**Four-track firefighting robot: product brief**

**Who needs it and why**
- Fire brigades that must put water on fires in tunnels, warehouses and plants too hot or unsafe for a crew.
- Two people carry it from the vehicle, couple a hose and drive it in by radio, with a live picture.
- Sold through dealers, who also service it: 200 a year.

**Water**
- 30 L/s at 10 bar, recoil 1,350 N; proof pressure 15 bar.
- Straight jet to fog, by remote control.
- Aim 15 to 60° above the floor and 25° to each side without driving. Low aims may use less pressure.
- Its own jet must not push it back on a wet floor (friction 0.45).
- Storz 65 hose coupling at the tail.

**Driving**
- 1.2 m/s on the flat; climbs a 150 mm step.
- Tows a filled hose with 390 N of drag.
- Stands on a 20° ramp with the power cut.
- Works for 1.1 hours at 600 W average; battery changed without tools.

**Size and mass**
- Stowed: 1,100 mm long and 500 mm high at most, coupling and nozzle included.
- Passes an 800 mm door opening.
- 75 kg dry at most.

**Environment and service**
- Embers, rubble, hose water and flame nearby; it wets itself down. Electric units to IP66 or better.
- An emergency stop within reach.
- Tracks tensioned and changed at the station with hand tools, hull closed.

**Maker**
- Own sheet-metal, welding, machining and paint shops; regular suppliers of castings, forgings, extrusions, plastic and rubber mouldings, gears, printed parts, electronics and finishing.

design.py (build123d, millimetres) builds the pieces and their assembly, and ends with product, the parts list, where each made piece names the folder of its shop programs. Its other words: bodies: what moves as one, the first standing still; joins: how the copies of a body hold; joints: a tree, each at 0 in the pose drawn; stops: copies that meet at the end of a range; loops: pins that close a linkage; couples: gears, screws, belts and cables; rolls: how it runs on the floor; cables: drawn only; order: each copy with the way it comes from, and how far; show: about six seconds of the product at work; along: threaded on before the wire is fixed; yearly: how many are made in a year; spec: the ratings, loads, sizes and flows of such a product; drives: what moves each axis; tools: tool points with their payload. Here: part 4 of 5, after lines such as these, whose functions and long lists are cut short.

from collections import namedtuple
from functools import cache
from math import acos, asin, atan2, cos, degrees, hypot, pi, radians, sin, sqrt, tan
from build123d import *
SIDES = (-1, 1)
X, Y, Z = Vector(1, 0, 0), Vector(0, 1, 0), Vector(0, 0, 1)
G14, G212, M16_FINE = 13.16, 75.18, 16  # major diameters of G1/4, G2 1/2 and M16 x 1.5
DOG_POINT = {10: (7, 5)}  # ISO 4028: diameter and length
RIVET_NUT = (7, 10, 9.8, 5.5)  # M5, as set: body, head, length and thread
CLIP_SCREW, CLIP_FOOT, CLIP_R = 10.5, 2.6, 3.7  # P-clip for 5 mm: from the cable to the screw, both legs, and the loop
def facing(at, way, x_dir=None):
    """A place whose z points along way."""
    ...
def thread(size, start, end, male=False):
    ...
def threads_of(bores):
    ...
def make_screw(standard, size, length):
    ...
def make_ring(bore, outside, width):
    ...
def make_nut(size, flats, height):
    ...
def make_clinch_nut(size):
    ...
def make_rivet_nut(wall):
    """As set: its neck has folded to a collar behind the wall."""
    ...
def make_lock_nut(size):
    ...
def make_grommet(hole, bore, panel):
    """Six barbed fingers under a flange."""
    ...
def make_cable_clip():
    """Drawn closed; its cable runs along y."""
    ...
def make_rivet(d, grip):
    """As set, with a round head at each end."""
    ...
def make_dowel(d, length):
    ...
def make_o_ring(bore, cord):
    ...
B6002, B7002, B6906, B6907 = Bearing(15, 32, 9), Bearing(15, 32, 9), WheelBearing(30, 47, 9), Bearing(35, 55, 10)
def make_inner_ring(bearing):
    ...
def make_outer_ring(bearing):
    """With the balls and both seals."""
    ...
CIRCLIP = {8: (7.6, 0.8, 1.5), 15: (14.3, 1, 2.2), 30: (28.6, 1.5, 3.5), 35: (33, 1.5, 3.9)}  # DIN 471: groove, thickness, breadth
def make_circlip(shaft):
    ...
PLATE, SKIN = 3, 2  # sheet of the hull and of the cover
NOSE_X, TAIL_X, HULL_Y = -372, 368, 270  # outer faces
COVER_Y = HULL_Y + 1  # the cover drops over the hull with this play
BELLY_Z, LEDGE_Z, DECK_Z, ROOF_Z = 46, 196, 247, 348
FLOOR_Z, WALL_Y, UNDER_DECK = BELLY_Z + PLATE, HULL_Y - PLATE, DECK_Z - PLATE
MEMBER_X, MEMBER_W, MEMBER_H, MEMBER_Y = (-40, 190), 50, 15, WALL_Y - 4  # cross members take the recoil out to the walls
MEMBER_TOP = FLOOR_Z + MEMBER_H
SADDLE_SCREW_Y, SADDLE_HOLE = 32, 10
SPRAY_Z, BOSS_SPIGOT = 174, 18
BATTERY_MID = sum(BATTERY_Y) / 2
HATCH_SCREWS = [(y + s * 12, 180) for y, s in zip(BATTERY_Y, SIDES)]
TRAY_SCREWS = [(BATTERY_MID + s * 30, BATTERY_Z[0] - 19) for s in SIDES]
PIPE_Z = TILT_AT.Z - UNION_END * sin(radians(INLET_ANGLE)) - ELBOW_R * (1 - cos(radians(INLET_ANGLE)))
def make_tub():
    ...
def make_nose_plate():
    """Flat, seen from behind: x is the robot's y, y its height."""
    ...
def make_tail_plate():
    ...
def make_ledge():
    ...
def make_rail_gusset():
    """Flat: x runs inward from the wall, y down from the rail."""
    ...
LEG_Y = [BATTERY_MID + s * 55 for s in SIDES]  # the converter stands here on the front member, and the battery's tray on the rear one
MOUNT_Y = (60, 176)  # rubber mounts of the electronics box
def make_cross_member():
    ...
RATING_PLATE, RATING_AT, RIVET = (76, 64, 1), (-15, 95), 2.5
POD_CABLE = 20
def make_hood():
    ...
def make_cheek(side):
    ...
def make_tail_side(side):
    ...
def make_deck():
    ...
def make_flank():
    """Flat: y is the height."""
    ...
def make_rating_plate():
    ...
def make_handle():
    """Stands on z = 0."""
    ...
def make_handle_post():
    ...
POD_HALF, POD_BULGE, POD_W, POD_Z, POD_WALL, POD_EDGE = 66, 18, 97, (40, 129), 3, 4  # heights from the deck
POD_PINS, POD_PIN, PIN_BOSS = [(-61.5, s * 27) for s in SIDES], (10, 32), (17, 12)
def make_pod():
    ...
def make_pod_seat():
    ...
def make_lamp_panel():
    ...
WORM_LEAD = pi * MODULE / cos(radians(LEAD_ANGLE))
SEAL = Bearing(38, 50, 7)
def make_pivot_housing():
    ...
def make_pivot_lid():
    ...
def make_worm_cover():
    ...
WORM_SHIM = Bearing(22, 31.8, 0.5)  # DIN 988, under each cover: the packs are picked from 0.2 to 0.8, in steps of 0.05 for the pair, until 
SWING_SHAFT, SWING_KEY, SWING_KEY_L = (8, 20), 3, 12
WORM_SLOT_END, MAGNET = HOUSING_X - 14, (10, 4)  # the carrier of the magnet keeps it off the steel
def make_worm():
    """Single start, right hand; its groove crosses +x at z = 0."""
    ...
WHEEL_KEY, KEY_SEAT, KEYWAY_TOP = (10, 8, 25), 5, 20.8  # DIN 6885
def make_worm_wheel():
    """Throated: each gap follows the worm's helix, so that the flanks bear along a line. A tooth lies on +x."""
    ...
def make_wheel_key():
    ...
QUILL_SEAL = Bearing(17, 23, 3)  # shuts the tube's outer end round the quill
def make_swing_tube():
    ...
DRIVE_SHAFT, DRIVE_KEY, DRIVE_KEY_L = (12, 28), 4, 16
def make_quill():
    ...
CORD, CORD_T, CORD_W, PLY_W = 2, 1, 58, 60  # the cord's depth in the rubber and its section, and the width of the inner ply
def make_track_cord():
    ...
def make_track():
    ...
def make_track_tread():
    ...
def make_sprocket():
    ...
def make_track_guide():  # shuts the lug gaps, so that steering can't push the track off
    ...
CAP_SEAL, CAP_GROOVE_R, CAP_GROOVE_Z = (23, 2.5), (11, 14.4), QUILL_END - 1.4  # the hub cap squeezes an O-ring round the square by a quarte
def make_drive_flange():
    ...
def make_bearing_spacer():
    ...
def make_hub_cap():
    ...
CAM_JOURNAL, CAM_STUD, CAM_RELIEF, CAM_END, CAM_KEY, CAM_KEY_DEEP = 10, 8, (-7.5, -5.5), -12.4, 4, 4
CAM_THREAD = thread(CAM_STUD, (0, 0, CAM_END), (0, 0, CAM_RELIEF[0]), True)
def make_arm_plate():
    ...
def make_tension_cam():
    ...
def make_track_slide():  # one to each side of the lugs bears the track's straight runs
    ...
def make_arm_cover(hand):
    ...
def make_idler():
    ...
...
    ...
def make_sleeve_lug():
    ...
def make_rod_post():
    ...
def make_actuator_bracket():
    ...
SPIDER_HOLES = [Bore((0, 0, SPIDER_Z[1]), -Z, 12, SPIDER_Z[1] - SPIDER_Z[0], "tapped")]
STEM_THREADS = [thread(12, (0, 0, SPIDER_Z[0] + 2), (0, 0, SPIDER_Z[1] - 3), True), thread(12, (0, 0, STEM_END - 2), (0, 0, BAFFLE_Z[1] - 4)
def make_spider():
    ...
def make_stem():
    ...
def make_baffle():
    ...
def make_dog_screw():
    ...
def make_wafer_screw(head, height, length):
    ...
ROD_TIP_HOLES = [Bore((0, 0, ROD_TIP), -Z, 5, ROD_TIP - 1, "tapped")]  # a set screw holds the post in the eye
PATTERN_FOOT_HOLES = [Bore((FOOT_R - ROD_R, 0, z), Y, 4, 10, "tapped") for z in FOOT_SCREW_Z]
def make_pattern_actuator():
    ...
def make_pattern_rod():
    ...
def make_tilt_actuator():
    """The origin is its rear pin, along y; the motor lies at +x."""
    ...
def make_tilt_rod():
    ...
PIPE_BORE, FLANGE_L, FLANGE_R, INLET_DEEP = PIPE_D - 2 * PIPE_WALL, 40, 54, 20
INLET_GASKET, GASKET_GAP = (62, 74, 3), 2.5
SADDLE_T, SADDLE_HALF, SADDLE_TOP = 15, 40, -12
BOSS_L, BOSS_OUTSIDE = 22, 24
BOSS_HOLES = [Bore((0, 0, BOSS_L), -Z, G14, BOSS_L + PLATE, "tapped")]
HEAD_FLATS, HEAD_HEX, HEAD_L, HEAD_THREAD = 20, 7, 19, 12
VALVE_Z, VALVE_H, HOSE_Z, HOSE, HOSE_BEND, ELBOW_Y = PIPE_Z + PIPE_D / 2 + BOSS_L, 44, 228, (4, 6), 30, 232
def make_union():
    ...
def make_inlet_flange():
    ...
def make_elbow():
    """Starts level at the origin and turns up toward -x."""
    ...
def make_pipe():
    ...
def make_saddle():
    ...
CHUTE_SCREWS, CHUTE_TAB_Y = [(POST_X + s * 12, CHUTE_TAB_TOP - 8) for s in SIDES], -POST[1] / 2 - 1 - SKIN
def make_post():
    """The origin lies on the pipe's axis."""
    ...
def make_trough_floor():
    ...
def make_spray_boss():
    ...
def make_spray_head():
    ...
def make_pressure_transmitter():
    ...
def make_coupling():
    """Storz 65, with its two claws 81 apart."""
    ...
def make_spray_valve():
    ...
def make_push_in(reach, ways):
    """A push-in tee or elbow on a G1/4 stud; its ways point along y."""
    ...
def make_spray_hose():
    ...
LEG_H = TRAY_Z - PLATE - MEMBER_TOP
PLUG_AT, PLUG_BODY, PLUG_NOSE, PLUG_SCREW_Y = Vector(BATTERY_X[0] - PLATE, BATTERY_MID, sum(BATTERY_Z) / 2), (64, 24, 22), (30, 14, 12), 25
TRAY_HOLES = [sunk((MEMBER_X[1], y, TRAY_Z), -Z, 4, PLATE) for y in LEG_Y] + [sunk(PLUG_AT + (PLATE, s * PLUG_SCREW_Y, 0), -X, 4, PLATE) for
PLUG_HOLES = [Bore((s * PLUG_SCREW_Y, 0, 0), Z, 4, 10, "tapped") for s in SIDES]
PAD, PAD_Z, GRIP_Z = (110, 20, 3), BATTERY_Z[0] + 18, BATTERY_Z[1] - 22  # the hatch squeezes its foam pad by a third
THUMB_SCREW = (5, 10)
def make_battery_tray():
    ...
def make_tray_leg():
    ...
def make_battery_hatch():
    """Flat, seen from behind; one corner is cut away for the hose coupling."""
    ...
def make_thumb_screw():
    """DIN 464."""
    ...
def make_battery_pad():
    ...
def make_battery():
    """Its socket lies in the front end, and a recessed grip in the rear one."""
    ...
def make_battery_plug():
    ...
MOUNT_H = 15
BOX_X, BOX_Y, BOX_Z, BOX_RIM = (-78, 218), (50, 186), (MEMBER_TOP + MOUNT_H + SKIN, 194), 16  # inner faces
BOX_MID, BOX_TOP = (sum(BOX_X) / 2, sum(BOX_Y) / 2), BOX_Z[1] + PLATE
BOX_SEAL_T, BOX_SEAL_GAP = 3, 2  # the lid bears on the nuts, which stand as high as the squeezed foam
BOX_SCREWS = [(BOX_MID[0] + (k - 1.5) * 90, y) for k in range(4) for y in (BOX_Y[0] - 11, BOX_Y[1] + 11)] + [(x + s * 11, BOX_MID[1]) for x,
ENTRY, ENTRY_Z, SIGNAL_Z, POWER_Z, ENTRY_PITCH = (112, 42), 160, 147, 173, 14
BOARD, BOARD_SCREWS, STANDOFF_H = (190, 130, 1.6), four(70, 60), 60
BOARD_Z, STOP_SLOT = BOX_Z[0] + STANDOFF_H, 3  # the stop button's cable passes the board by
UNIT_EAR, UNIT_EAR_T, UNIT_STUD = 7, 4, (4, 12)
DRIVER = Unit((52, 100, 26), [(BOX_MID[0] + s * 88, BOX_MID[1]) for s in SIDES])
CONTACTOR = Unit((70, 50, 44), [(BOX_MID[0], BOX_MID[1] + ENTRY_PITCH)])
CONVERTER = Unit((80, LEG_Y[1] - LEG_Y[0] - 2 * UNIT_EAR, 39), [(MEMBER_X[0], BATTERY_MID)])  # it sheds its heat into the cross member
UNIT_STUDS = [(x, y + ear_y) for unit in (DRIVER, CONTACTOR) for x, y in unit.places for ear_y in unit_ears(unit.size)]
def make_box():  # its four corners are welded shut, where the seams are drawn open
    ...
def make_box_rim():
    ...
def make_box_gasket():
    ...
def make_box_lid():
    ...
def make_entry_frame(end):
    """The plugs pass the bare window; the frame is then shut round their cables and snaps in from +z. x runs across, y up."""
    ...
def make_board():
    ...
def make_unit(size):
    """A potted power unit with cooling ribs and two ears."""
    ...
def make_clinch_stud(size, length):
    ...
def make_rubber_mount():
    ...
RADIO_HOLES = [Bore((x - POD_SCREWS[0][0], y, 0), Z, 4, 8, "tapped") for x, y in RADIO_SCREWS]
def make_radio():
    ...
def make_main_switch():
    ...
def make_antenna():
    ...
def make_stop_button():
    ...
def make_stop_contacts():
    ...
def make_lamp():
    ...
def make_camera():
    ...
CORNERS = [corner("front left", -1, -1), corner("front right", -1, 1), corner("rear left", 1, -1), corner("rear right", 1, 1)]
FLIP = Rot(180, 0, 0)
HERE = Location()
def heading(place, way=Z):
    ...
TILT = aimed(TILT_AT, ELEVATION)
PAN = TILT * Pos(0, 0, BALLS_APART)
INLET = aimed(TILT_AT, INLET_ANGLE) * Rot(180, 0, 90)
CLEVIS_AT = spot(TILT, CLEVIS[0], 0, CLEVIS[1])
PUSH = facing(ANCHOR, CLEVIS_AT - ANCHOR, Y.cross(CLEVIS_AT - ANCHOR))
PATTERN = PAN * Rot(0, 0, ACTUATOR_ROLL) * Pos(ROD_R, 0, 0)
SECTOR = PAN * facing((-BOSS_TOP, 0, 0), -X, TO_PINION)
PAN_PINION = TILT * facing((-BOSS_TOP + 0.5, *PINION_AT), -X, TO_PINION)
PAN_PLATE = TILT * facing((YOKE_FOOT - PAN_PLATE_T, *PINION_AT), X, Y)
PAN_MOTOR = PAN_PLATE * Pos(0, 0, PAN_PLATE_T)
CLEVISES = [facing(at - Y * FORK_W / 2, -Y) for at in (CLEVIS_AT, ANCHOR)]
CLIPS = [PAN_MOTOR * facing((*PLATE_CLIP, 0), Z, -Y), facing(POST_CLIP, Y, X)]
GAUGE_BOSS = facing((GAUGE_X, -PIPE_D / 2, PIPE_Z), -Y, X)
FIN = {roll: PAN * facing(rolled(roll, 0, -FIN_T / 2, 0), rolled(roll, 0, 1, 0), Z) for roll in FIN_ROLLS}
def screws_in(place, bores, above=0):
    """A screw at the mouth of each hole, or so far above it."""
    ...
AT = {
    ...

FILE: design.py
    "Saddle": [facing((x - SADDLE_T / 2, 0, PIPE_Z), X, Y) for x in MEMBER_X],
    "Saddle screw": [facing((x, s * SADDLE_SCREW_Y, BELLY_Z), -Z) for x in MEMBER_X for s in SIDES],
    "Post": [Pos(POST_X, 0, PIPE_Z)],
    "Post ear": [facing(ANCHOR + Y * y, -Y, X) for y in (-RISER_Y, RISER_Y + EAR_T)],
    "Trough floor": [HERE],
    "Trough nut": [facing((x, -POST[1] / 2, z), -Y) for x, z in CHUTE_SCREWS],
    "Trough screw": [facing((x, CHUTE_TAB_Y, z), -Y) for x, z in CHUTE_SCREWS],
    "Pressure transmitter": [GAUGE_BOSS * Pos(0, 0, BOSS_L)],
    "Spray valve": [Pos(0, 0, VALVE_Z)],
    "Spray tee": [Pos(0, 0, VALVE_Z + VALVE_H)],
    "Spray elbow": [facing((0, s * (WALL_Y - BOSS_L), SPRAY_Z), -s * Y, s * X) for s in SIDES],
    "Spray hose": [Rot(0, 0, 180), HERE],
    "Spray head": [facing((0, s * (COVER_Y + SKIN + 0.5), SPRAY_Z), s * Y, Z) for s in SIDES],
    "Tilt socket": [INLET], "Pan socket": [PAN], "Knuckle": [TILT], "Yoke": [TILT], "Yoke cap": [TILT],
    "Ball seal": [p * Pos(0, 0, BALL_SEAL_Z) for p in (INLET, PAN)],
    "Spigot seal": [p * Pos(0, 0, SPIGOT_SEAL_Z) for p in (INLET, PAN)],
    **dict.fromkeys(("Pin bush", "Thrust washer"), screws_in(TILT, KNUCKLE_HOLES[:4], BUSH_FLOOR - BALL_R)),
    "Pivot pin": screws_in(INLET, SOCKET_HOLES) + screws_in(PAN, SOCKET_HOLES[1:]),
    "Long pivot pin": screws_in(PAN, SOCKET_HOLES[:1]),
    "Pin screw": screws_in(PAN, SOCKET_HOLES[:1], SECTOR_T + STRAP_T),
    "Yoke dowel": screws_in(TILT, KNUCKLE_HOLES[4:], -YOKE_DOWEL[1] / 2),
    "Yoke screw": screws_in(TILT, YOKE_HOLES[:2]),
    "Yoke ear": [TILT * facing((0, y, 0), Y, Z) for y in (-RISER_Y - EAR_T, RISER_Y)],
    "Ear screw": screws_in(TILT, YOKE_HOLES[2:], EAR_T),
    "Ear nut": [TILT * facing((x, -RISER_Y - EAR_T, YOKE_MID), -Y, Z) for x in EAR_BOLTS],
    "Clevis pin": CLEVISES,
    "Clevis circlip": [p * Pos(0, 0, CLEVIS_CLIP_Z) for p in CLEVISES],
    "Cable clip": CLIPS,
    "Clip screw": [p * Pos(CLIP_SCREW, 0, CLIP_FOOT) for p in CLIPS],
    "Tilt actuator": [PUSH],
    "Tilt actuator rod": [PUSH * Pos(0, 0, (CLEVIS_AT - ANCHOR).length)],
    "Pan motor plate": [PAN_PLATE], "Pan motor": [PAN_MOTOR], "Pan pinion": [PAN_PINION], "Pan sector": [SECTOR], "Pan strap": [PAN],
    "Pan motor shaft": [PAN_PINION * FLIP * Pos(0, 0, BOSS_TOP - 0.5 + YOKE_FOOT)],
    "Pan stop": [PAN_PLATE * Pos(*PAN_STOP_AT, PAN_PLATE_T) * FLIP],
    "Pan plate screw": screws_in(PAN_PLATE, PAN_PLATE_HOLES[:2]),
    "Pan motor screw": screws_in(PAN_PLATE, PAN_PLATE_HOLES[2:6]),
    "Pinion set screw": screws_in(PAN_PINION, PINION_HOLES, PAN_SHAFT[0] / 2 + 0.4 * PAN_KEY + 5 - PINION_HUB / 2),
    "Sector screw": [PAN * facing((-BOSS_TOP - SECTOR_T - STRAP_T, 0, STRAP_SCREW_Z[0]), -X)],
    "Strap screw": screws_in(PAN, PAD_HOLES, STRAP_T),
    "Collar screw": screws_in(PAN, COLLAR_HOLES[1:]),
    "Barrel": [PAN], "Spider": [PAN], "Stem": [PAN], "Baffle": [PAN], "Sleeve": [PAN],
    "Baffle nut": [PAN * Pos(0, 0, BAFFLE_Z[1])],
    "Sleeve seal": [PAN * Pos(0, 0, NOZZLE_SEAL_Z)],
    "Dog screw": screws_in(PAN, SLEEVE_HOLES[3:4]),
    "Sleeve rib": [FIN[RIB_ROLL]], "Sleeve lug": [FIN[LUG_ROLL]],
    "Rib screw": screws_in(FIN[RIB_ROLL], RIB_HOLES),
    "Lug screw": screws_in(FIN[LUG_ROLL], LUG_HOLES[:1]),

    "Rod post": screws_in(PAN, SLEEVE_HOLES[4:]),
    "Actuator bracket": [PAN * Rot(0, 0, ACTUATOR_ROLL)],
    "Bracket screw": screws_in(PAN, BARREL_HOLES, BRACKET_TOP - BRACKET_SEAT - BRACKET_SINK),
    "Foot screw": screws_in(PATTERN, PATTERN_FOOT_HOLES, BRACKET_W),
    "Pattern actuator": [PATTERN],
    "Pattern actuator rod": [PATTERN * Pos(0, 0, ROD_PIN_Z)],
    "Rod set screw": [PATTERN * Pos(0, 0, ROD_PIN_Z + ROD_EYE / 2 - 0.04 + 12)],

    "Battery tray": [HERE], "Battery": [HERE], "Box": [HERE],
    "Tray leg": [Pos(MEMBER_X[1], y, MEMBER_TOP) for y in LEG_Y],
    "Leg screw": screws_in(HERE, TRAY_HOLES[:2]),
    "Tray nut": [facing((TAIL_X - 2 * PLATE, y, z), -X) for y, z in TRAY_SCREWS],
    "Tray screw": [facing((TAIL_X, y, z), X) for y, z in TRAY_SCREWS],
    "Battery plug": [facing(PLUG_AT, -X, Y)],
    "Plug screw": screws_in(HERE, TRAY_HOLES[2:]),
    "Battery hatch": [facing((TAIL_X, 0, 0), X, Y)],
    "Battery pad": [facing((TAIL_X, BATTERY_MID, PAD_Z), -X, Y)],
    "Thumb screw": [facing((TAIL_X + PLATE, y, z), X) for y, z in HATCH_SCREWS],
    "Rubber mount": [Pos(x, y, MEMBER_TOP) for x in MEMBER_X for y in MOUNT_Y],
    "Mount screw": [Pos(x, y, BOX_Z[0]) for x in MEMBER_X for y in MOUNT_Y],
    "Box rim": [Pos(0, 0, BOX_Z[1])],
    "Box nut": [Pos(x, y, BOX_TOP) for x, y in BOX_SCREWS],
    "Box gasket": [Pos(0, 0, BOX_TOP)],
    "Box lid": [Pos(0, 0, BOX_TOP + BOX_SEAL_GAP)],
    "Box screw": [Pos(x, y, BOX_TOP + BOX_SEAL_GAP + SKIN) for x, y in BOX_SCREWS],
    **{name: [facing((x + s * SKIN, BOX_MID[1], ENTRY_Z), s * X, s * Y)] for name, x, s in zip(("Front entry frame", "Rear entry frame"), BOX_X, SIDES)},
    **{name: [Pos(x, y, z) for x, y in unit.places] for name, unit, z in (("Motor driver", DRIVER, BOX_Z[0]), ("Contactor", CONTACTOR, BOX_Z[0]), ("Converter", CONVERTER, MEMBER_TOP))},
    "Converter screw": [Pos(MEMBER_X[0], y, MEMBER_TOP + UNIT_EAR_T) for y in LEG_Y],
    "Unit stud": [Pos(x, y, BOX_Z[0] - SKIN) for x, y in UNIT_STUDS],
    "Unit nut": [Pos(x, y, BOX_Z[0] + UNIT_EAR_T) for x, y in UNIT_STUDS],
    "Standoff": [Pos(BOX_MID[0] + x, BOX_MID[1] + y, BOX_Z[0]) for x, y in BOARD_SCREWS],
    "Board screw": [Pos(BOX_MID[0] + x, BOX_MID[1] + y, z) * turn for z, turn in ((BOX_Z[0] - SKIN, FLIP), (BOARD_Z + BOARD[2], HERE)) for x, y in BOARD_SCREWS],
    "Controller board": [Pos(*BOX_MID, BOARD_Z)],
}
SCREWS = {  # standard, thread, length
    "Cover screw": ("ISO7380", 5, 10), "Handle screw": ("ISO7380", 8, 12), "Pod screw": ("ISO4762", 5, 45), "Radio screw": ("ISO7380", 4, 10), "Panel screw": ("ISO4762", 4, 8),
    "Wall screw": ("ISO7380", 8, 16), "Lid screw": ("ISO4762", 5, 16), "Worm cover screw": ("ISO4762", 4, 12), "Swing motor screw": ("ISO10642", 4, 12), "Gearhead screw": ("ISO4762", 5, 20),
    "Arm screw": ("ISO10642", 6, 16), "Axle screw": ("ISO10642", 10, 20), "Spacer screw": ("ISO10642", 5, 16), "Axle clamp screw": ("ISO7380-2", 8, 20), "Spacer clamp screw": ("ISO7380-2", 5, 10),
    "Flange screw": ("ISO10642", 5, 16), "Cap screw": ("ISO10642", 8, 20),
    "Lock screw": ("ISO4028", *LOCK_SCREW), "Inlet screw": ("ISO7380", 8, 16), "Saddle screw": ("ISO7380", 8, 30), "Trough screw": ("ISO7380", 5, 12), "Yoke screw": ("ISO4762", 6, 40), "Ear screw": ("ISO7380", 5, 45),
    "Pan plate screw": ("ISO10642", 6, 16), "Pan motor screw": ("ISO10642", 4, 12), "Pinion set screw": ("ISO4026", 4, 5), "Pin screw": ("ISO7380-2", 8, 20), "Sector screw": ("ISO7380", 5, 8), "Strap screw": ("ISO7380", 6, 12),
    "Rod set screw": ("ISO4026", 5, 12), "Lug screw": ("ISO7380", 4, 12), "Bracket screw": ("ISO4762", 5, 20), "Foot screw": ("ISO4762", 4, 20),
    "Leg screw": ("ISO10642", 4, 12), "Tray screw": ("ISO7380", 5, 10), "Plug screw": ("ISO10642", 4, 12), "Converter screw": ("ISO4762", 4, 16),
    "Mount screw": ("ISO7380", 4, 6), "Clip screw": ("ISO7380", 4, 8), "Box screw": ("ISO7380", 4, 6), "Board screw": ("ISO7380", 3, 8),
}


def copies(name, piece):
    return [place * piece for place in AT[name]]


def screws(name):
    return copies(name, make_screw(*SCREWS[name]))


if __name__ == "__main__":
    assembly = Compound(children=[
        *copies("Tub", make_tub()),  # Tub
        *copies("Hood", make_hood()),  # Hood
        *copies("Deck", make_deck()),  # Deck
        *copies("Left cheek", make_cheek(-1)),  # Left cheek
        *copies("Right cheek", make_cheek(1)),  # Right cheek
        *copies("Left tail side", make_tail_side(-1)),  # Left tail side
        *copies("Right tail side", make_tail_side(1)),  # Right tail side
        *copies("Nose plate", make_nose_plate()),  # Nose plate
        *copies("Tail plate", make_tail_plate()),  # Tail plate
        *copies("Ledge", make_ledge()),  # Ledge
        *copies("Cross member", make_cross_member()),  # Cross member
        *copies("Rail gusset", make_rail_gusset()),  # Rail gusset
        *copies("Spray boss", make_spray_boss()),  # Spray boss
        *copies("Hull nut", make_clinch_nut(5)),  # Hull nut
        *screws("Cover screw"),  # Cover screw
        *copies("Flank", make_flank()),  # Flank
        *copies("Rating plate", make_rating_plate()),  # Rating plate
        *copies("Plate rivet", make_rivet(RIVET, RATING_PLATE[2] + SKIN)),  # Plate rivet
        *copies("Handle", make_handle()),  # Handle
        *copies("Handle post", make_handle_post()),  # Handle post
        *screws("Handle screw"),  # Handle screw
        *copies("Pod", make_pod()),  # Pod
        *copies("Pod seat", make_pod_seat()),  # Pod seat
        *copies("Pod pin", make_dowel(*POD_PIN)),  # Pod pin
        *copies("Pod nut", make_rivet_nut(POD_WALL)),  # Pod nut
        *screws("Pod screw"),  # Pod screw
        *copies("Pod grommet", make_grommet(POD_CABLE, 18.4, PLATE)),  # Pod grommet
        *copies("Control radio", make_radio()),  # Control radio
        *copies("Video radio", make_radio()),  # Video radio
        *screws("Radio screw"),  # Radio screw
        *copies("Antenna", make_antenna()),  # Antenna
        *copies("Antenna nut", make_nut(10, 16, 5)),  # Antenna nut
        *copies("Stop button", make_stop_button()),  # Stop button
        *copies("Stop contacts", make_stop_contacts()),  # Stop contacts
        *copies("Main switch", make_main_switch()),  # Main switch
        *copies("Main switch nut", make_nut(19, 22, 3)),  # Main switch nut
        *copies("Lamp panel", make_lamp_panel()),  # Lamp panel
        *copies("Camera", make_camera()),  # Camera
        *copies("Lamp", make_lamp()),  # Lamp
        *screws("Panel screw"),  # Panel screw
        *copies("Pivot housing", make_pivot_housing()),  # Pivot housing
        *copies("Pivot lid", make_pivot_lid()),  # Pivot lid
        *screws("Wall screw"),  # Wall screw
        *screws("Lid screw"),  # Lid screw
        *screws("Worm cover screw"),  # Worm cover screw
        *copies("Shaft seal", make_shaft_seal(SEAL)),  # Shaft seal
        *copies("Pivot bearing inner ring", make_inner_ring(B6907)),  # Pivot bearing inner ring
        *copies("Pivot bearing outer ring", make_outer_ring(B6907)),  # Pivot bearing outer ring
        *copies("Swing tube", make_swing_tube()),  # Swing tube
        *copies("Wheel key", make_wheel_key()),  # Wheel key
        *copies("Worm wheel", make_worm_wheel()),  # Worm wheel
        *copies("Pivot circlip", make_circlip(35)),  # Pivot circlip
        *copies("Worm", make_worm()),  # Worm
        *copies("Encoder magnet", make_ring(0, *MAGNET)),  # Encoder magnet
        *copies("Worm bearing inner ring", make_inner_ring(B7002)),  # Worm bearing inner ring
        *copies("Worm bearing outer ring", make_outer_ring(B7002)),  # Worm bearing outer ring
        *copies("Worm shim", make_ring(*WORM_SHIM)),  # Worm shim
        *copies("Worm cover", make_worm_cover()),  # Worm cover
        *copies("Swing motor", make_swing_motor()),  # Swing motor
        *copies("Swing motor shaft", make_keyed_shaft(SWING_SHAFT, SWING_KEY, SWING_KEY_L)),  # Swing motor shaft
        *copies("Swing encoder", make_swing_encoder()),  # Swing encoder
        *screws("Swing motor screw"),  # Swing motor screw
        *copies("Drive motor", make_drive_motor()),  # Drive motor
        *copies("Drive motor shaft", make_keyed_shaft(DRIVE_SHAFT, DRIVE_KEY, DRIVE_KEY_L)),  # Drive motor shaft
        *screws("Gearhead screw"),  # Gearhead screw
        *copies("Quill", make_quill()),  # Quill
        *copies("Quill seal", make_shaft_seal(QUILL_SEAL)),  # Quill seal
        *copies("Arm plate", make_arm_plate()),  # Arm plate
        *screws("Arm screw"),  # Arm screw
        *copies("Idler axle", make_idler_axle()),  # Idler axle
        *copies("Tension cam", make_tension_cam()),  # Tension cam
        *copies("Cam nut", make_nut(CAM_STUD, 13, 4)),  # Cam nut
        *screws("Axle clamp screw"),  # Axle clamp screw
        *screws("Axle screw"),  # Axle screw
        *copies("Arm spacer", make_arm_spacer()),  # Arm spacer
        *screws("Spacer clamp screw"),  # Spacer clamp screw
        *screws("Spacer screw"),  # Spacer screw
        *copies("Track slide", make_track_slide()),  # Track slide
        *copies("Idler", make_idler()),  # Idler
        *copies("Idler spacer", make_idler_spacer()),  # Idler spacer
        *copies("Idler bearing inner ring", make_inner_ring(B6002)),  # Idler bearing inner ring
        *copies("Idler bearing outer ring", make_outer_ring(B6002)),  # Idler bearing outer ring
        *copies("Axle circlip", make_circlip(15)),  # Axle circlip
        *copies("Sprocket", make_sprocket()),  # Sprocket
        *copies("Sprocket bearing inner ring", make_inner_ring(B6906)),  # Sprocket bearing inner ring
        *copies("Sprocket bearing outer ring", make_outer_ring(B6906)),  # Sprocket bearing outer ring
        *copies("Bearing spacer", make_bearing_spacer()),  # Bearing spacer
        *copies("Sprocket circlip", make_circlip(30)),  # Sprocket circlip
        *copies("Drive flange", make_drive_flange()),  # Drive flange
        *copies("Cap seal", make_o_ring(*CAP_SEAL)),  # Cap seal
        *screws("Flange screw"),  # Flange screw
        *copies("Track", make_track()),  # Track
        *copies("Track cord", make_track_cord()),  # Track cord
        *copies("Track tread", make_track_tread()),  # Track tread
        *copies("Track guide", make_track_guide()),  # Track guide
        *copies("Arm cover A", make_arm_cover(1)),  # Arm cover A
        *copies("Arm cover B", make_arm_cover(-1)),  # Arm cover B
        *copies("Hub cap", make_hub_cap()),  # Hub cap
        *screws("Cap screw"),  # Cap screw
        *copies("Pipe", make_pipe()),  # Pipe
        *copies("Elbow", make_elbow()),  # Elbow
        *copies("Union", make_union()),  # Union
        *copies("Inlet flange", make_inlet_flange()),  # Inlet flange
        *copies("Coupling", make_coupling()),  # Coupling
        *screws("Lock screw"),  # Lock screw
        *copies("Inlet gasket", make_ring(*INLET_GASKET)),  # Inlet gasket
        *screws("Inlet screw"),  # Inlet screw
        *copies("Saddle", make_saddle()),  # Saddle
        *screws("Saddle screw"),  # Saddle screw
        *copies("Post", make_post()),  # Post
        *copies("Post ear", make_post_ear()),  # Post ear
        *copies("Trough floor", make_trough_floor()),  # Trough floor
        *copies("Trough nut", make_rivet_nut(POST[2])),  # Trough nut
        *screws("Trough screw"),  # Trough screw
        *copies("Pressure transmitter", make_pressure_transmitter()),  # Pressure transmitter
        *copies("Spray valve", make_spray_valve()),  # Spray valve
        *copies("Spray tee", make_push_in(HOSE_Z - VALVE_Z - VALVE_H, SIDES)),  # Spray tee
        *copies("Spray elbow", make_push_in(WALL_Y - BOSS_L - ELBOW_Y, (1,))),  # Spray elbow
        *copies("Spray hose", make_spray_hose()),  # Spray hose
        *copies("Spray head", make_spray_head()),  # Spray head
        *copies("Tilt socket", make_socket()),  # Tilt socket
        *copies("Pan socket", make_socket()),  # Pan socket
        *copies("Knuckle", make_knuckle()),  # Knuckle
        *copies("Yoke", make_yoke()),  # Yoke
        *copies("Yoke cap", make_yoke_cap()),  # Yoke cap
        *copies("Ball seal", make_o_ring(*BALL_SEAL)),  # Ball seal
        *copies("Spigot seal", make_o_ring(*SPIGOT_SEAL)),  # Spigot seal
        *copies("Pin bush", make_ring(*BUSH)),  # Pin bush
        *copies("Thrust washer", make_ring(*THRUST_WASHER)),  # Thrust washer
        *copies("Pivot pin", make_pivot_pin()),  # Pivot pin
        *copies("Long pivot pin", make_long_pivot_pin()),  # Long pivot pin
        *screws("Pin screw"),  # Pin screw
        *copies("Yoke dowel", make_dowel(*YOKE_DOWEL)),  # Yoke dowel
        *screws("Yoke screw"),  # Yoke screw
        *copies("Yoke ear", make_yoke_ear()),  # Yoke ear
        *screws("Ear screw"),  # Ear screw
        *copies("Ear nut", make_lock_nut(5)),  # Ear nut
        *copies("Clevis pin", make_clevis_pin()),  # Clevis pin
        *copies("Clevis circlip", make_circlip(CLEVIS_PIN[0])),  # Clevis circlip
        *copies("Cable clip", make_cable_clip()),  # Cable clip
        *screws("Clip screw"),  # Clip screw
        *copies("Tilt actuator", make_tilt_actuator()),  # Tilt actuator
        *copies("Tilt actuator rod", make_tilt_rod()),  # Tilt actuator rod
        *copies("Pan motor plate", make_pan_motor_plate()),  # Pan motor plate
        *copies("Pan motor", make_pan_motor()),  # Pan motor
        *copies("Pan pinion", make_pan_pinion()),  # Pan pinion
        *copies("Pan sector", make_pan_sector()),  # Pan sector
        *copies("Pan strap", make_pan_strap()),  # Pan strap
        *copies("Pan motor shaft", make_keyed_shaft(PAN_SHAFT, PAN_KEY, PAN_KEY_L)),  # Pan motor shaft
        *copies("Pan stop", make_dowel(*PAN_STOP)),  # Pan stop
        *screws("Pan plate screw"),  # Pan plate screw
        *screws("Pan motor screw"),  # Pan motor screw
        *screws("Pinion set screw"),  # Pinion set screw
        *screws("Sector screw"),  # Sector screw
        *screws("Strap screw"),  # Strap screw
        *copies("Collar screw", make_wafer_screw(COLLAR_HEAD_D, WAFER_H, 8)),  # Collar screw
        *copies("Barrel", make_barrel()),  # Barrel
        *copies("Spider", make_spider()),  # Spider
        *copies("Stem", make_stem()),  # Stem
        *copies("Baffle", make_baffle()),  # Baffle
        *copies("Sleeve", make_sleeve()),  # Sleeve
        *copies("Baffle nut", make_nut(12, 19, 18)),  # Baffle nut
        *copies("Sleeve seal", make_o_ring(*NOZZLE_SEAL)),  # Sleeve seal
        *copies("Dog screw", make_dog_screw()),  # Dog screw
        *copies("Sleeve rib", make_sleeve_rib()),  # Sleeve rib
        *copies("Sleeve lug", make_sleeve_lug()),  # Sleeve lug
        *copies("Rib screw", make_wafer_screw(RIB_HEAD, RIB_TOP - RIB_NOTCH, 10)),  # Rib screw
        *screws("Lug screw"),  # Lug screw
        *copies("Rod post", make_rod_post()),  # Rod post
        *copies("Actuator bracket", make_actuator_bracket()),  # Actuator bracket
        *screws("Bracket screw"),  # Bracket screw
        *screws("Foot screw"),  # Foot screw
        *copies("Pattern actuator", make_pattern_actuator()),  # Pattern actuator
        *copies("Pattern actuator rod", make_pattern_rod()),  # Pattern actuator rod
        *screws("Rod set screw"),  # Rod set screw
        *copies("Battery tray", make_battery_tray()),  # Battery tray
        *copies("Battery", make_battery()),  # Battery
        *copies("Box", make_box()),  # Box
        *copies("Tray leg", make_tray_leg()),  # Tray leg
        *screws("Leg screw"),  # Leg screw
        *copies("Tray nut", make_clinch_nut(5)),  # Tray nut
        *screws("Tray screw"),  # Tray screw
        *copies("Battery plug", make_battery_plug()),  # Battery plug
        *screws("Plug screw"),  # Plug screw
        *copies("Battery hatch", make_battery_hatch()),  # Battery hatch
        *copies("Battery pad", make_battery_pad()),  # Battery pad
        *copies("Thumb screw", make_thumb_screw()),  # Thumb screw
        *copies("Rubber mount", make_rubber_mount()),  # Rubber mount
        *screws("Mount screw"),  # Mount screw
        *copies("Box rim", make_box_rim()),  # Box rim
        *copies("Box nut", make_clinch_nut(4)),  # Box nut
        *copies("Box gasket", make_box_gasket()),  # Box gasket
        *copies("Box lid", make_box_lid()),  # Box lid
        *screws("Box screw"),  # Box screw
        *copies("Front entry frame", make_entry_frame(-1)),  # Front entry frame
        *copies("Rear entry frame", make_entry_frame(1)),  # Rear entry frame
        *copies("Motor driver", make_unit(DRIVER.size)),  # Motor driver
        *copies("Contactor", make_unit(CONTACTOR.size)),  # Contactor
        *copies("Converter", make_unit(CONVERTER.size)),  # Converter
        *screws("Converter screw"),  # Converter screw
        *copies("Unit stud", make_clinch_stud(*UNIT_STUD)),  # Unit stud
        *copies("Unit nut", make_lock_nut(UNIT_STUD[0])),  # Unit nut
        *copies("Standoff", make_nut(3, 5.5, STANDOFF_H)),  # Standoff
        *screws("Board screw"),  # Board screw
        *copies("Controller board", make_board()),  # Controller board
    ])


# ---------------------------------------------------------------- the product
AL_SHEET, AL, STAINLESS, ALLOY = "aluminium 5052-H32", "aluminium 6061-T6", "stainless steel 304", "alloy steel 42CrMo4"
ORANGE, BLACK, GREY, ANODISED, BLACKENED = "#f07a32 paint", "#2b2b2d paint", "#414143 paint", "black anodised", "blackened steel"
FIRE_RUBBER = ("rubber CR", "black rubber")  # flame-retardant chloroprene, as for conveyor belts in mines
MADE = {  # material and finish
    **dict.fromkeys(("Tub", "Tail plate", "Rail gusset", "Battery hatch"), (AL_SHEET, BLACK)),
    **dict.fromkeys(("Hood", "Deck"), (AL_SHEET, GREY)),
    **dict.fromkeys(("Nose plate", "Left cheek", "Right cheek", "Left tail side", "Right tail side", "Flank"), (AL_SHEET, ORANGE)),
    "Ledge": ("aluminium 6063-T6", BLACK), "Handle": ("aluminium 6061-T4", BLACK),
    **dict.fromkeys(("Cross member", "Handle post", "Pipe", "Post", "Spray boss", "Union", "Inlet flange", "Saddle", "Post ear"), (AL, BLACK)),
    **dict.fromkeys(("Arm cover A", "Arm cover B", "Hub cap"), (AL, GREY)),
    **dict.fromkeys(("Pivot housing", "Pivot lid", "Worm cover", "Arm spacer", "Pan motor plate", "Spider"), (AL, "anodised aluminium")),
    **dict.fromkeys(("Lamp panel", "Arm plate", "Sprocket", "Track guide", "Knuckle", "Yoke", "Yoke cap", "Yoke ear", "Barrel", "Baffle", "Sleeve", "Sleeve rib", "Sleeve lug", "Actuator bracket"), (AL, ANODISED)),
    **dict.fromkeys(("Swing tube", "Quill", "Drive flange"), (ALLOY, "nickel")),
    **dict.fromkeys(("Pivot pin", "Long pivot pin", "Tension cam"), ("stainless steel 420", "stainless steel")),
    **dict.fromkeys(("Rating plate", "Idler axle", "Idler spacer", "Bearing spacer", "Pan sector", "Pan strap", "Stem", "Rod post"), (STAINLESS, "stainless steel")),
    **dict.fromkeys(("Battery tray", "Box", "Box rim", "Box lid"), (AL_SHEET, "aluminium")),
    "Pan pinion": ("phosphor bronze", "bronze"),
    **dict.fromkeys(("Box gasket", "Battery pad"), ("foam", "black foam")),  # closed-cell EPDM
    "Pod": ("PA6", "#414143 plastic"), "Pod seat": ("aluminium A356", GREY),
    **dict.fromkeys(("Tilt socket", "Pan socket"), ("aluminium A356", "#e8281e paint")),
    "Idler": (AL, ANODISED), "Track slide": ("phenolic laminate", "black plastic"), "Track": FIRE_RUBBER,  # none of the running gear melts or feeds a flame
    "Controller board": ("FR4", "green"), "Trough floor": (AL_SHEET, BLACK), "Track tread": FIRE_RUBBER,
}
OWN_THREADS = {**dict.fromkeys(("Tilt socket", "Pan socket"), threads_of(SOCKET_HOLES)), "Pivot pin": [PIN_THREAD], "Long pivot pin": [PIN_THREAD, *threads_of(LONG_PIN_HOLES)], "Tension cam": [CAM_THREAD],
               "Stem": STEM_THREADS, "Spider": threads_of(SPIDER_HOLES), "Spray boss": threads_of(BOSS_HOLES)}


def bought(name, material, finish, grams, *threads, **more):
    return {"bought": name, "material": material, "finish": finish, "grams": grams, **({"threads": list(threads)} if threads else {}), **more}


def stud(size, start, end):
    return thread(size, (0, 0, start), (0, 0, end), True)


def tapped(size, start, end):
    return thread(size, (0, 0, start), (0, 0, end))


def bearing_rings(name, number, b, grams, kind="ball bearing"):
    title = f"{kind} {number}-2RS, {b.bore} x {b.outside} x {b.width}"
    return {f"{name} {ring} ring": bought(title, "bearing steel", "ground steel", share * grams) for ring, share in (("inner", 0.3), ("outer", 0.7))}


DRIVE_MOTOR = "brushless planetary gear motor 60 mm, 48 V, 250 W, 20 to 1, 150 rpm, 15 N m, Hall sensors, spring brake 3.2 N m, IP67"
SWING_MOTOR = "sealed planetary gear motor 42 mm with keyed shaft, 24 V, 3.2 A, 80 rpm, 5 N m, IP67"
PAN_GEAR_MOTOR = "sealed worm gear motor 70 x 46, 24 V, 1.8 A, 20 rpm, 5 N m, keyed stainless shaft 10 mm on ball bearings with an absolute angle sensor, IP67"
TILT_ACTUATOR = "electric linear actuator 24 V, 1000 N, 15 mm/s, stroke 70, end switches and potentiometer, IP66"
PATTERN_ACTUATOR = "electric linear actuator 24 V, 500 N, 5 mm/s, stroke 30, end switches, IP66"  # the dog screw ends its travel, against the board's current limit
BOUGHT = {
    **{name: {"bought": f"{standard} M{size}x{length}", "finish": "stainless steel"} for name, (standard, size, length) in SCREWS.items()},
    **{name: {"bought": "{} M{}x{}".format(*SCREWS[name]), "material": STAINLESS, "finish": BLACKENED} for name in ("Cover screw", "Wall screw", "Ear screw", "Lug screw", "Foot screw", "Bracket screw", "Yoke screw")},
    **{name: bought("sealing screw M{1} x {2}, button head with an O-ring under it".format(*SCREWS[name]), STAINLESS, "stainless steel", grams, stud(SCREWS[name][1], -SCREWS[name][2], 0))
       for name, grams in (("Mount screw", 1), ("Board screw", 0.6))},  # those that pass the floor of the box
    **{name: bought("button head screw with collar, ISO 7380-2, M{1} x {2}".format(*SCREWS[name]), STAINLESS, "stainless steel", grams, stud(SCREWS[name][1], -SCREWS[name][2], 0))
       for name, grams in (("Axle clamp screw", 12), ("Pin screw", 12), ("Spacer clamp screw", 2.5))},
    "Lock screw": bought("set screw with dog point, ISO 4028, M{} x {}".format(*LOCK_SCREW), STAINLESS, BLACKENED, 9, stud(LOCK_SCREW[0], DOG_POINT[LOCK_SCREW[0]][1] - LOCK_SCREW[1], 0)),
    **dict.fromkeys(("Hull nut", "Tray nut"), {"bought": "CLINCH M5"}), "Box nut": {"bought": "CLINCH M4"}, "Plate rivet": {"bought": f"RIVET {RIVET}x{RATING_PLATE[2] + SKIN}", "material": "aluminium", "finish": "aluminium"},
    "Unit stud": {"bought": "STUD M{}x{}".format(*UNIT_STUD)}, "Unit nut": {"bought": f"ISO10511 M{UNIT_STUD[0]}"},
    **dict.fromkeys(("Pod nut", "Trough nut"), bought("blind rivet nut M5, flat head, sheet 0.5-3, steel", "zinc steel", "zinc steel", 2, tapped(5, RIVET_NUT[3] - RIVET_NUT[2], -RIVET_NUT[2]), set=True)),
    "Pod grommet": bought("snap-in nylon grommet, hole 20, panel 3", "PA6", "black plastic", 1, flexible=True),
    "Cable clip": bought("nylon P-clip 5 mm, 10 wide, M4, black", "PA6", "black plastic", 0.6, flexible=True),
    "Ear nut": {"bought": "ISO10511 M5", "material": STAINLESS, "finish": BLACKENED}, "Antenna nut": {"bought": "ISO4035 M10"},
    "Pod pin": bought("knurled dowel pin {} x {}".format(*POD_PIN), STAINLESS, BLACKENED, 20), "Yoke dowel": {"bought": "ISO2338 {}x{}".format(*YOKE_DOWEL)},
    "Clevis pin": bought("headed pin {} x {} with a circlip groove".format(*CLEVIS_PIN), STAINLESS, BLACKENED, 17),
    "Encoder magnet": bought("diametric encoder magnet in an aluminium carrier {} x {}".format(*MAGNET), "aluminium", "aluminium", 1),
    **{name: {"bought": "ORING {}x{}".format(*sizes), "material": "rubber EPDM"} for name, sizes in (("Ball seal", BALL_SEAL), ("Spigot seal", SPIGOT_SEAL), ("Sleeve seal", NOZZLE_SEAL), ("Cap seal", CAP_SEAL))},
    **bearing_rings("Pivot bearing", 6907, B6907, 75), **bearing_rings("Sprocket bearing", 6906, B6906, 50), **bearing_rings("Idler bearing", 6002, B6002, 30, "C3 ball bearing"),
    **bearing_rings("Worm bearing", 7002, B7002, 30, "angular contact ball bearing"),  # face to face, each takes the thrust one way
    **{name: bought(f"shaft circlip DIN 471 {d} x {CIRCLIP[d][1]}", "stainless spring steel 301", "stainless steel", grams, flexible=True)
       for name, d, grams in (("Pivot circlip", 35, 4), ("Sprocket circlip", 30, 3), ("Axle circlip", 15, 1), ("Clevis circlip", CLEVIS_PIN[0], 0.2))},
    "Shaft seal": bought("rotary shaft seal 38 x 50 x 7, type AS, nbr", "rubber", "black rubber", 12), "Quill seal": bought("rotary shaft seal {} x {} x {}, single lip, nbr".format(*QUILL_SEAL), "rubber", "black rubber", 1.3),
    "Worm": bought("worm shaft of a matched set, centres 50, module 2, single start, case-hardened and ground, ends finished to order", "steel 16MnCr5", "ground steel", 250),
    "Worm wheel": bought("throated worm wheel of a matched set, centres 50, module 2, 38 teeth, CuSn12Ni, bore 35 with two keyways 10 wide", "bronze", "bronze", 625),
    "Track cord": bought("endless aramid cord sleeve, dipped for rubber, 885 x 58 x 1", "aramid", "yellow fabric", 60), "Cam nut": {"bought": f"ISO4035 M{CAM_STUD}", "finish": "stainless steel"},
    "Wheel key": bought("parallel key DIN6885 A {} x {} x {}".format(*WHEEL_KEY), "steel C45", "steel", 14),
    "Worm shim": bought("pack of shim rings DIN 988 22 x 32, 0.5 as drawn", "steel", "steel", 1.6),
    "Pin bush": bought("wrapped bronze bush {} x {} x {}".format(*BUSH), "phosphor bronze", "bronze", 4),
    "Thrust washer": bought("bronze thrust washer 8 x 14 x 1", "phosphor bronze", "bronze", 1), "Pan stop": {"bought": "ISO2338 {}x{}".format(*PAN_STOP)},
    "Drive motor": bought(DRIVE_MOTOR, "steel and aluminium", "black paint", 1810), "Drive motor shaft": bought(DRIVE_MOTOR, "steel C45", "steel", 45),
    "Swing motor": bought(SWING_MOTOR, "steel and zinc", "grey zinc steel", 720, *threads_of(SWING_MOTOR_HOLES)), "Swing motor shaft": bought(SWING_MOTOR, "steel C45", "steel", 15),
    "Swing encoder": bought("magnetic multi-turn absolute encoder 42 mm, 12 V, CAN, IP67", "aluminium", ANODISED, 55, *threads_of(SWING_MOTOR_HOLES)),
    "Pan motor": bought(PAN_GEAR_MOTOR, "steel and zinc", "black paint", 640, *threads_of(PAN_MOTOR_HOLES)), "Pan motor shaft": bought(PAN_GEAR_MOTOR, "stainless steel 420", "stainless steel", 27),
    "Tilt actuator": bought(TILT_ACTUATOR, "aluminium and steel", "black paint", 760), "Tilt actuator rod": bought(TILT_ACTUATOR, "stainless steel", "chrome", 140),
    "Pattern actuator": bought(PATTERN_ACTUATOR, "aluminium and steel", "black paint", 520, *threads_of(PATTERN_FOOT_HOLES)), "Pattern actuator rod": bought(PATTERN_ACTUATOR, "stainless steel", "chrome", 80, *threads_of(ROD_TIP_HOLES)),
    "Elbow": bought("weld elbow 45 degrees, 70 x 4, R 70", AL, BLACK, 125),
    "Coupling": bought("Storz 65 fire hose coupling with G2 1/2 male thread", "aluminium", "aluminium", 590, stud(G212, GASKET_GAP - INLET_DEEP, 0)),
    "Inlet gasket": bought("flat gasket 62 x 74 x 3", "rubber EPDM", "black rubber", 5),
    "Baffle nut": bought("long hexagon nut M12 x 18", STAINLESS, BLACKENED, 28, tapped(12, 0, 18)),
    "Dog screw": bought("collar screw M10 with dog point 6", STAINLESS, BLACKENED, 32, stud(10, GUIDE_R + 0.6 - SPOT, 0)),
    "Rib screw": bought("flat thumb screw M4 x 10, head 18 x 7", STAINLESS, BLACKENED, 15, stud(4, -10, 0)),
    "Collar screw": bought("wafer head screw M4 x 8, head 14", STAINLESS, BLACKENED, 4, stud(4, -8, 0)),
    "Spray valve": bought("water solenoid valve G1/4 with strainer, 24 V 8 W, 16 bar, closed at rest, IP66", "brass", "brass", 240, stud(G14, -9, 0), tapped(G14, VALVE_H, VALVE_H - 10)),
    "Spray tee": bought("all-metal push-in tee 6 mm, G1/4, 20 bar", "brass", "nickel", 45, stud(G14, -8, 0)), "Spray elbow": bought("all-metal push-in elbow 6 mm, G1/4, 20 bar", "brass", "nickel", 35, stud(G14, -8, 0)),
    "Spray hose": bought("polyamide hose 6 x 4, 27 bar", "PA12", "black plastic", 5, flexible=True, tube=HOSE[1]),
    "Spray head": bought("deflector nozzle R1/4 for a water curtain, 360 degrees, swept back 0 to 20 degrees, 6 L/min at 10 bar", "brass", "blackened brass", 35, stud(G14, -HEAD_THREAD, 0)),
    "Pressure transmitter": bought("pressure transmitter G1/4, 0 to 16 bar, 4 to 20 mA, two wires, 24 V, IP67", STAINLESS, "stainless steel", 75, stud(G14, -HEAD_THREAD, 0)),
    "Control radio": bought("control radio receiver 12 V 3 W, CAN, IP67", "aluminium", "aluminium", 140, *threads_of(RADIO_HOLES)),
    "Video radio": bought("video radio transmitter 12 V 8 W, cooled through its base, IP67", "aluminium", "aluminium", 160, *threads_of(RADIO_HOLES)),
    "Antenna": bought("whip antenna 150 mm, bulkhead stud M10", "ABS", "black plastic", 35, stud(10, -14, 0)),
    "Stop button": bought("emergency stop button 22 mm, winged head, twist release, IP67", "PC", "#e8281e plastic", 40, stud(22, -16, 0)),
    "Stop contacts": bought("potted contact block 2 NC with moulded-in leads and ring nut, 60 V 6 A, IP67", "PA6-GF30 V0", "black plastic", 35, tapped(22, 0, -16)),
    "Main switch": bought("panel push button 19 mm, latching, flush, 5 A, with potted lead, IP67 on both sides", STAINLESS, "stainless steel", 25, stud(19, -16, 0)),
    "Main switch nut": bought("panel nut M19 x 1", "brass", "nickel", 4, tapped(19, 0, 3)),
    "Lamp": bought("LED spot lamp 27 mm, 12 V 5 W, IP67", "aluminium", "white plastic", 35), "Camera": bought("bullet camera 24 mm, 12 V 2 W, IP67", "aluminium", "black paint", 40),
    "Battery": bought("slide-in lithium battery pack in a metal case, 48 V 15 Ah, 80 A, with protection board, thermistor, 80 A fuse and touch-safe socket, IP67", "aluminium", "blue paint", 4400),
    "Battery plug": bought("keyed blind-mate battery plug with floating contacts, two poles, 60 V 100 A, IP67 when mated", "PA6", "yellow plastic", 60, *threads_of(PLUG_HOLES)),
    "Tray leg": bought(f"hexagon standoff M4 x {LEG_H}, male and female", STAINLESS, "stainless steel", 23, stud(4, -10, 0), tapped(4, LEG_H, LEG_H - 12)),
    "Thumb screw": bought("knurled thumb screw DIN 464, M{} x {}".format(*THUMB_SCREW), STAINLESS, "stainless steel", 16, stud(THUMB_SCREW[0], -THUMB_SCREW[1], 0)),
    "Rubber mount": bought("rubber buffer mount 15 x 15 M4, stud 10 mm and tapped hole", "steel and rubber", "black rubber", 7, stud(4, -10, 0), tapped(4, MOUNT_H, MOUNT_H - 5)),

    **{f"{end} entry frame": bought(f"split snap-in cable entry frame 112 x 42 with {count} slit grommets and strain relief, IP66", "rubber EPDM on a PA6 core", "grey rubber", 55) for end, count in (("Front", 14), ("Rear", 10))},
    "Motor driver": bought("dual brushless motor driver 48 V, 2 x 15 A, CAN, two brake outputs", "aluminium", ANODISED, 220),
    "Converter": bought("potted DC converter 48 V to 24 V, 30 A, 720 W, current limit, sealed plugs, IP67", "aluminium", "aluminium", 550),
    "Contactor": bought("DC contactor box 48 V 100 A with precharge, stud terminals, three outputs fused 30, 30 and 20 A, coil 48 V behind a 2 A fuse", "PA6-GF30 V0", "black plastic", 260),
    "Standoff": bought("hexagon standoff M3 x 60, tapped through", "brass", "nickel", 10, tapped(3, 0, STANDOFF_H)),
}


def named(*names):
    """All copies of these pieces."""
    return [f"{name}-{k + 1}" for name in names for k in range(len(AT[name]))]


def of(c, *names):
    """The copies of these pieces at one corner."""
    shares = [len(AT[name]) // len(CORNERS) for name in names]
    return [f"{name}-{CORNERS.index(c) * n + k + 1}" for name, n in zip(names, shares) for k in range(n)]


def cover_of(c):
    return f"Arm cover {'A' if c.hand > 0 else 'B'}-{1 if c.end < 0 else 2}"


def place_of(copy):
    name, _, number = copy.rpartition("-")
    return AT[name][int(number) - 1]


def put(these, way=Z, travel=30, **more):
    return {"put": [these] if isinstance(these, str) else these, "from": list(way), "travel": travel, **more}


def led(these, *path):
    return {"put": [these] if isinstance(these, str) else these, "path": [list(move) for move in path]}


def first(copy):
    return {"put": [copy]}


def driven_in(these, travel=None):
    """Screws and pins go in along their own axes; those that point one way go together."""
    ways = {}
    for copy in these:
        ways.setdefault(tuple(round(v, 4) + 0.0 for v in heading(place_of(copy))), []).append(copy)
    return [put(alike, way, travel or SCREWS[alike[0].rpartition("-")[0]][2] + 2) for way, alike in ways.items()]


def group(name, steps, *path):
    return [{"group": name, "steps": steps}, led("@" + name, *path)]


def rings(c, name, k):
    return [of(c, f"{name} {ring} ring")[k] for ring in ("inner", "outer")]


def gearbox_steps(c):
    """The pivot gearbox with both its motors, built on the bench and bolted to the hull's side."""
    one, out, along = lambda name, k=0: of(c, name)[k], heading(c.pivot), heading(c.gearbox)
    motor_screws, cover_screws = of(c, "Swing motor screw"), of(c, "Worm cover screw")
    steps = [first(one("Pivot housing")), put(rings(c, "Pivot bearing", 0), -out, 50), put(one("Shaft seal"), out, 10), put(one("Swing tube"), out, 60),
             *[led(key, heading(place_of(key), X) * 6, -out * 45) for key in of(c, "Wheel key")], put(one("Worm wheel"), -out, 40), put(rings(c, "Pivot bearing", 1), -out, 20), put(one("Pivot circlip"), -out, 8),
             *group(f"{c.name} worm", [first(one("Worm")), put(one("Encoder magnet"), -along, 5)], along * 110),
             put(rings(c, "Worm bearing", 0), along, 12), put(rings(c, "Worm bearing", 1), -along, 12), *driven_in(of(c, "Worm shim"), 5),
             *group(f"{c.name} swing motor", [put([one("Swing motor"), one("Swing motor shaft")]), put(one("Worm cover"), -along, 25), *driven_in(motor_screws[:4])], along * 25),
             *group(f"{c.name} encoder", [first(one("Swing encoder")), put(one("Worm cover", 1), along, 8), *driven_in(motor_screws[4:])], -along * 10),
             *driven_in(cover_screws), put(one("Pivot lid"), -out, 20), *driven_in(of(c, "Lid screw")),
             put([one("Drive motor"), one("Drive motor shaft")], -out, 35), *driven_in(of(c, "Gearhead screw"))]
    worm = next(step for step in steps if step.get("put") == [f"@{c.name} worm"])
    worm.update(lead=WORM_LEAD, at=list(c.worm.position))
    return [*group(f"{c.name} gearbox", steps, -out * 72, *([X * 25] if c.end < 0 else []), Z * 250), *driven_in(of(c, "Wall screw"))]


def module_steps(c):
    one, out = lambda name, k=0: of(c, name)[k], heading(c.pivot)
    idler = [first(one("Idler")), put(rings(c, "Idler bearing", 0), -out, 20), put(one("Idler spacer"), out, 40), put(rings(c, "Idler bearing", 1), out, 25),
             put(one("Idler axle"), -out, 55), put(one("Axle circlip"), out, 15)]
    arm = [first(one("Arm plate")), put(one("Tension cam"), out, 15), *driven_in(of(c, "Cam nut"), 8), put(one("Track slide"), out, 5), put(of(c, "Arm spacer"), out, 20), *driven_in(of(c, "Spacer clamp screw")),
           *group(f"{c.name} idler", idler, out * 60), *driven_in(of(c, "Axle clamp screw"))]
    return [*group(f"{c.name} arm", arm, out * 70), *driven_in(of(c, "Arm screw")),
            *group(f"{c.name} sprocket", [first(one("Sprocket")), put(rings(c, "Sprocket bearing", 0), out, 55), put(one("Bearing spacer"), out, 45), put(rings(c, "Sprocket bearing", 1), out, 25)], out * 60),
            put(one("Sprocket circlip"), out, 15), put(one("Quill"), out, 135), put(one("Quill seal"), out, 15), put(one("Drive flange"), out, 15), *driven_in(of(c, "Flange screw")),
            {"group": f"{c.name} track", "steps": [first(one("Track")), put(one("Track cord"), out, PLY_W + 5), {"put": of(c, "Track tread"), "in_place": "poured"}]},
            {"put": [f"@{c.name} track"], "in_place": "wound"},  # an endless loop, slipped on with the axle slid in
            put(one("Track guide"), out, 20), put(one("Track slide", 1), out, 15), put(cover_of(c), out, 10), *driven_in(of(c, "Axle screw", "Spacer screw")),
            put(one("Cap seal"), out, 5), put(one("Hub cap"), out, 10), *driven_in(of(c, "Cap screw"))]


AHEAD, ABOVE, UPSTREAM, ASIDE = heading(TILT), heading(TILT, X), heading(INLET), heading(PATTERN, X)
NOZZLE_STEPS = [first("Barrel-1"), *group("spider", [first("Spider-1"), put("Stem-1", AHEAD, 30)], -AHEAD * 290), put("Sleeve seal-1", AHEAD, 30),
                *group("pan socket", [first("Pan socket-1"), put("Ball seal-2", -AHEAD, 35), put("Spigot seal-2", AHEAD, 10)], -AHEAD * 30), *driven_in(named("Lock screw")[3:]),
                *driven_in(named("Collar screw"), 12), put("Actuator bracket-1", ASIDE, 10), *driven_in(named("Bracket screw")),
                *group("sleeve", [first("Sleeve-1"), put("Sleeve rib-1", heading(FIN[RIB_ROLL], Y), 10), *driven_in(named("Rib screw"), 14), put("Sleeve lug-1", heading(FIN[LUG_ROLL], Y), 10),
                                  *driven_in(named("Lug screw")), *driven_in(named("Rod post"), 12)], AHEAD * 170),
                *driven_in(named("Dog screw"), 18), put("Baffle-1", AHEAD, 40), put("Baffle nut-1", AHEAD, 25),
                put(named("Pattern actuator", "Pattern actuator rod"), ASIDE, 30), *driven_in(named("Foot screw", "Rod set screw"))]
PAN_DRIVE_STEPS = [put(named("Pan motor", "Pan motor shaft")), put("Pan motor plate-1", -ABOVE, 30), *driven_in(named("Pan motor screw")), put("Pan stop-1", -ABOVE, 10),
                   put("Pan pinion-1", -ABOVE, 22), *driven_in(named("Pinion set screw")),
                   put("Cable clip-1", ABOVE, 45), *driven_in(["Clip screw-1"])]
KNUCKLE_STEPS = [first("Knuckle-1"), *driven_in(named("Pin bush"), 15), *driven_in(named("Thrust washer"), 15), *driven_in(named("Yoke dowel"), 12), put("Yoke cap-1", -ABOVE, 55), put("Yoke-1", ABOVE, 55),
                 *driven_in(named("Yoke screw")), put("Yoke ear-1", -Y, 10), put("Yoke ear-2", Y, 10), *driven_in(named("Ear screw")), *driven_in(named("Ear nut"), 12), *group("pan drive", PAN_DRIVE_STEPS, -ABOVE * 50), *driven_in(named("Pan plate screw"))]
PIPE_STEPS = [first("Pipe-1"), put("Inlet flange-1", X, 10), put("Elbow-1", -X, 10), put("Union-1", -UPSTREAM, 10), put(named("Saddle"), -Z, 30), put("Spray boss-3", Z, 10), put("Spray boss-4", -Y, 10),
              *group("post", [first("Post-1"), put("Post ear-1", -Y, 10), put("Post ear-2", Y, 10)], Z * 10)]
MONITOR_STEPS = [{"group": "pipe", "steps": PIPE_STEPS}, first("@pipe"),
                 *group("tilt socket", [first("Tilt socket-1"), put("Ball seal-1", -UPSTREAM, 35), put("Spigot seal-1", UPSTREAM, 10)], -UPSTREAM * 30), *driven_in(named("Lock screw")[:3]),
                 put("Spray valve-1", Z, 12), put("Spray tee-1", Z, 12), *driven_in(named("Pressure transmitter", "Trough nut"), 15),
                 *group("knuckle", KNUCKLE_STEPS, -UPSTREAM * 90), *driven_in(named("Pivot pin")[:2], 35), *group("nozzle", NOZZLE_STEPS, AHEAD * 65), *driven_in(["Pivot pin-3", "Long pivot pin-1"], 35),
                 put("Pan sector-1", -ABOVE, 25), put("Pan strap-1", -ABOVE, 10), *driven_in(named("Pin screw")), *driven_in(named("Sector screw", "Strap screw")),
                 put(named("Tilt actuator", "Tilt actuator rod"), heading(PUSH, X), 30), *driven_in(named("Clevis pin"), 42), put(named("Clevis circlip"), Y, 6),
                 put("Cable clip-2", Y, 10), *driven_in(["Clip screw-2"])]
HULL_STEPS = [first("Tub-1"), put(named("Cross member"), Z, 20), put("Rail gusset-1", (0, 1, -1), 20), put("Rail gusset-2", (0, -1, -1), 20), put("Spray boss-1", Y, 10), put("Spray boss-2", -Y, 10),
              put("Ledge-1", -X, 40), put("Nose plate-1", -X, 10), put("Tail plate-1", X, 10), *driven_in(named("Hull nut"), 5)]
BOX_STEPS = [first("Box-1"), put(named("Unit stud"), -Z, 15), put("Box rim-1", Z, 10), *driven_in(named("Box nut"), 5), put(named("Motor driver", "Contactor"), Z, 130), put(named("Unit nut"), Z, 130),
             put(named("Standoff"), Z, 130), *driven_in(named("Board screw")[:4]), *driven_in(named("Front entry frame", "Rear entry frame"), 10)]
TRAY_STEPS = [first("Battery tray-1"), *driven_in(named("Tray nut"), 5), put("Battery plug-1", -X, 15), *driven_in(named("Plug screw"))]
COVER_STEPS = [first("Deck-1"), put("Hood-1", Z, 30), put("Left cheek-1", (0, -1, 1), 30), put("Right cheek-1", (0, 1, 1), 30), put("Left tail side-1", (1, -1, 1), 30), put("Right tail side-1", (1, 1, 1), 30),
               put("Flank-1", -Y, 10), put("Flank-2", Y, 10), put("Rating plate-1", Z, 5), put(named("Plate rivet"), Z, 8),
               *[step for k in (1, 2) for step in group(f"handle {k}", [first(f"Handle-{k}"), put(f"Handle post-{k}", -Z, 20)], Z * 10)], *driven_in(named("Handle screw")), put(named("Pod grommet"), Z, 10),
               *[step for k, radio in ((0, "Control radio-1"), (1, "Video radio-1")) for step in (
                   *group(f"pod seat {k + 1}", [first(f"Pod seat-{k + 1}"), put(named("Pod pin")[2 * k:2 * k + 2], Z, 30), put(radio, Z, 10), *driven_in(named("Radio screw")[2 * k:2 * k + 2])], Z * 10),
                   *group(f"pod {k + 1}", [first(f"Pod-{k + 1}"), *driven_in(named("Pod nut")[2 * k:2 * k + 2], 35)], Z * 100))], *driven_in(named("Pod screw")),
               put(named("Antenna"), Z, 20), *driven_in(named("Antenna nut"), 15), put("Stop button-1", Z, 20), put("Stop contacts-1", -Z, 20), put("Main switch-1", Z, 40), put("Main switch nut-1", -Z, 40)]
ORDER = [{"group": "hull", "steps": HULL_STEPS}, first("@hull"), *[led(elbow, heading(place_of(elbow)) * 55, Z * 120) for elbow in named("Spray elbow")],
         *group("lamp panel", [first("Lamp panel-1"), put(named("Lamp", "Camera"), -X, 35)], -X * 30), led(named("Panel screw"), X * 60, Z * 200),
         *[step for c in CORNERS for step in gearbox_steps(c)],
         *group("monitor", MONITOR_STEPS, -X * 3, Z * 300), *driven_in(named("Saddle screw")), *driven_in(named("Inlet screw")), put("Inlet gasket-1", X, 30), put("Coupling-1", X, 25),
         *[step for c in CORNERS for step in module_steps(c)],
         put(named("Tray leg"), Z, 15), *group("tray", TRAY_STEPS, -X * 10, Z * 250), *driven_in(named("Leg screw", "Tray screw")), put("Converter-1", Z, 250), *driven_in(named("Converter screw")),
         put(named("Rubber mount"), Z, 15), *group("box", BOX_STEPS, Z * 250), *driven_in(named("Mount screw")), put("Controller board-1", Z, 70), *driven_in(named("Board screw")[4:]),
         put("Box gasket-1", Z, 10), put("Box lid-1", Z, 10), *driven_in(named("Box screw")), {"put": named("Spray hose"), "in_place": "threaded"},  # bent and pushed into its fittings
         led("Trough floor-1", -X * 47, -Y * 135, Z * 150), *driven_in(named("Trough screw")), *driven_in(named("Spray head"), 16), *group("cover", COVER_STEPS, Z * 320), *driven_in(named("Cover screw")),
         put("Battery-1", X, 300), *group("hatch", [first("Battery hatch-1"), put("Battery pad-1", -X, 5)], X * 60), *driven_in(named("Thumb screw"), 12)]
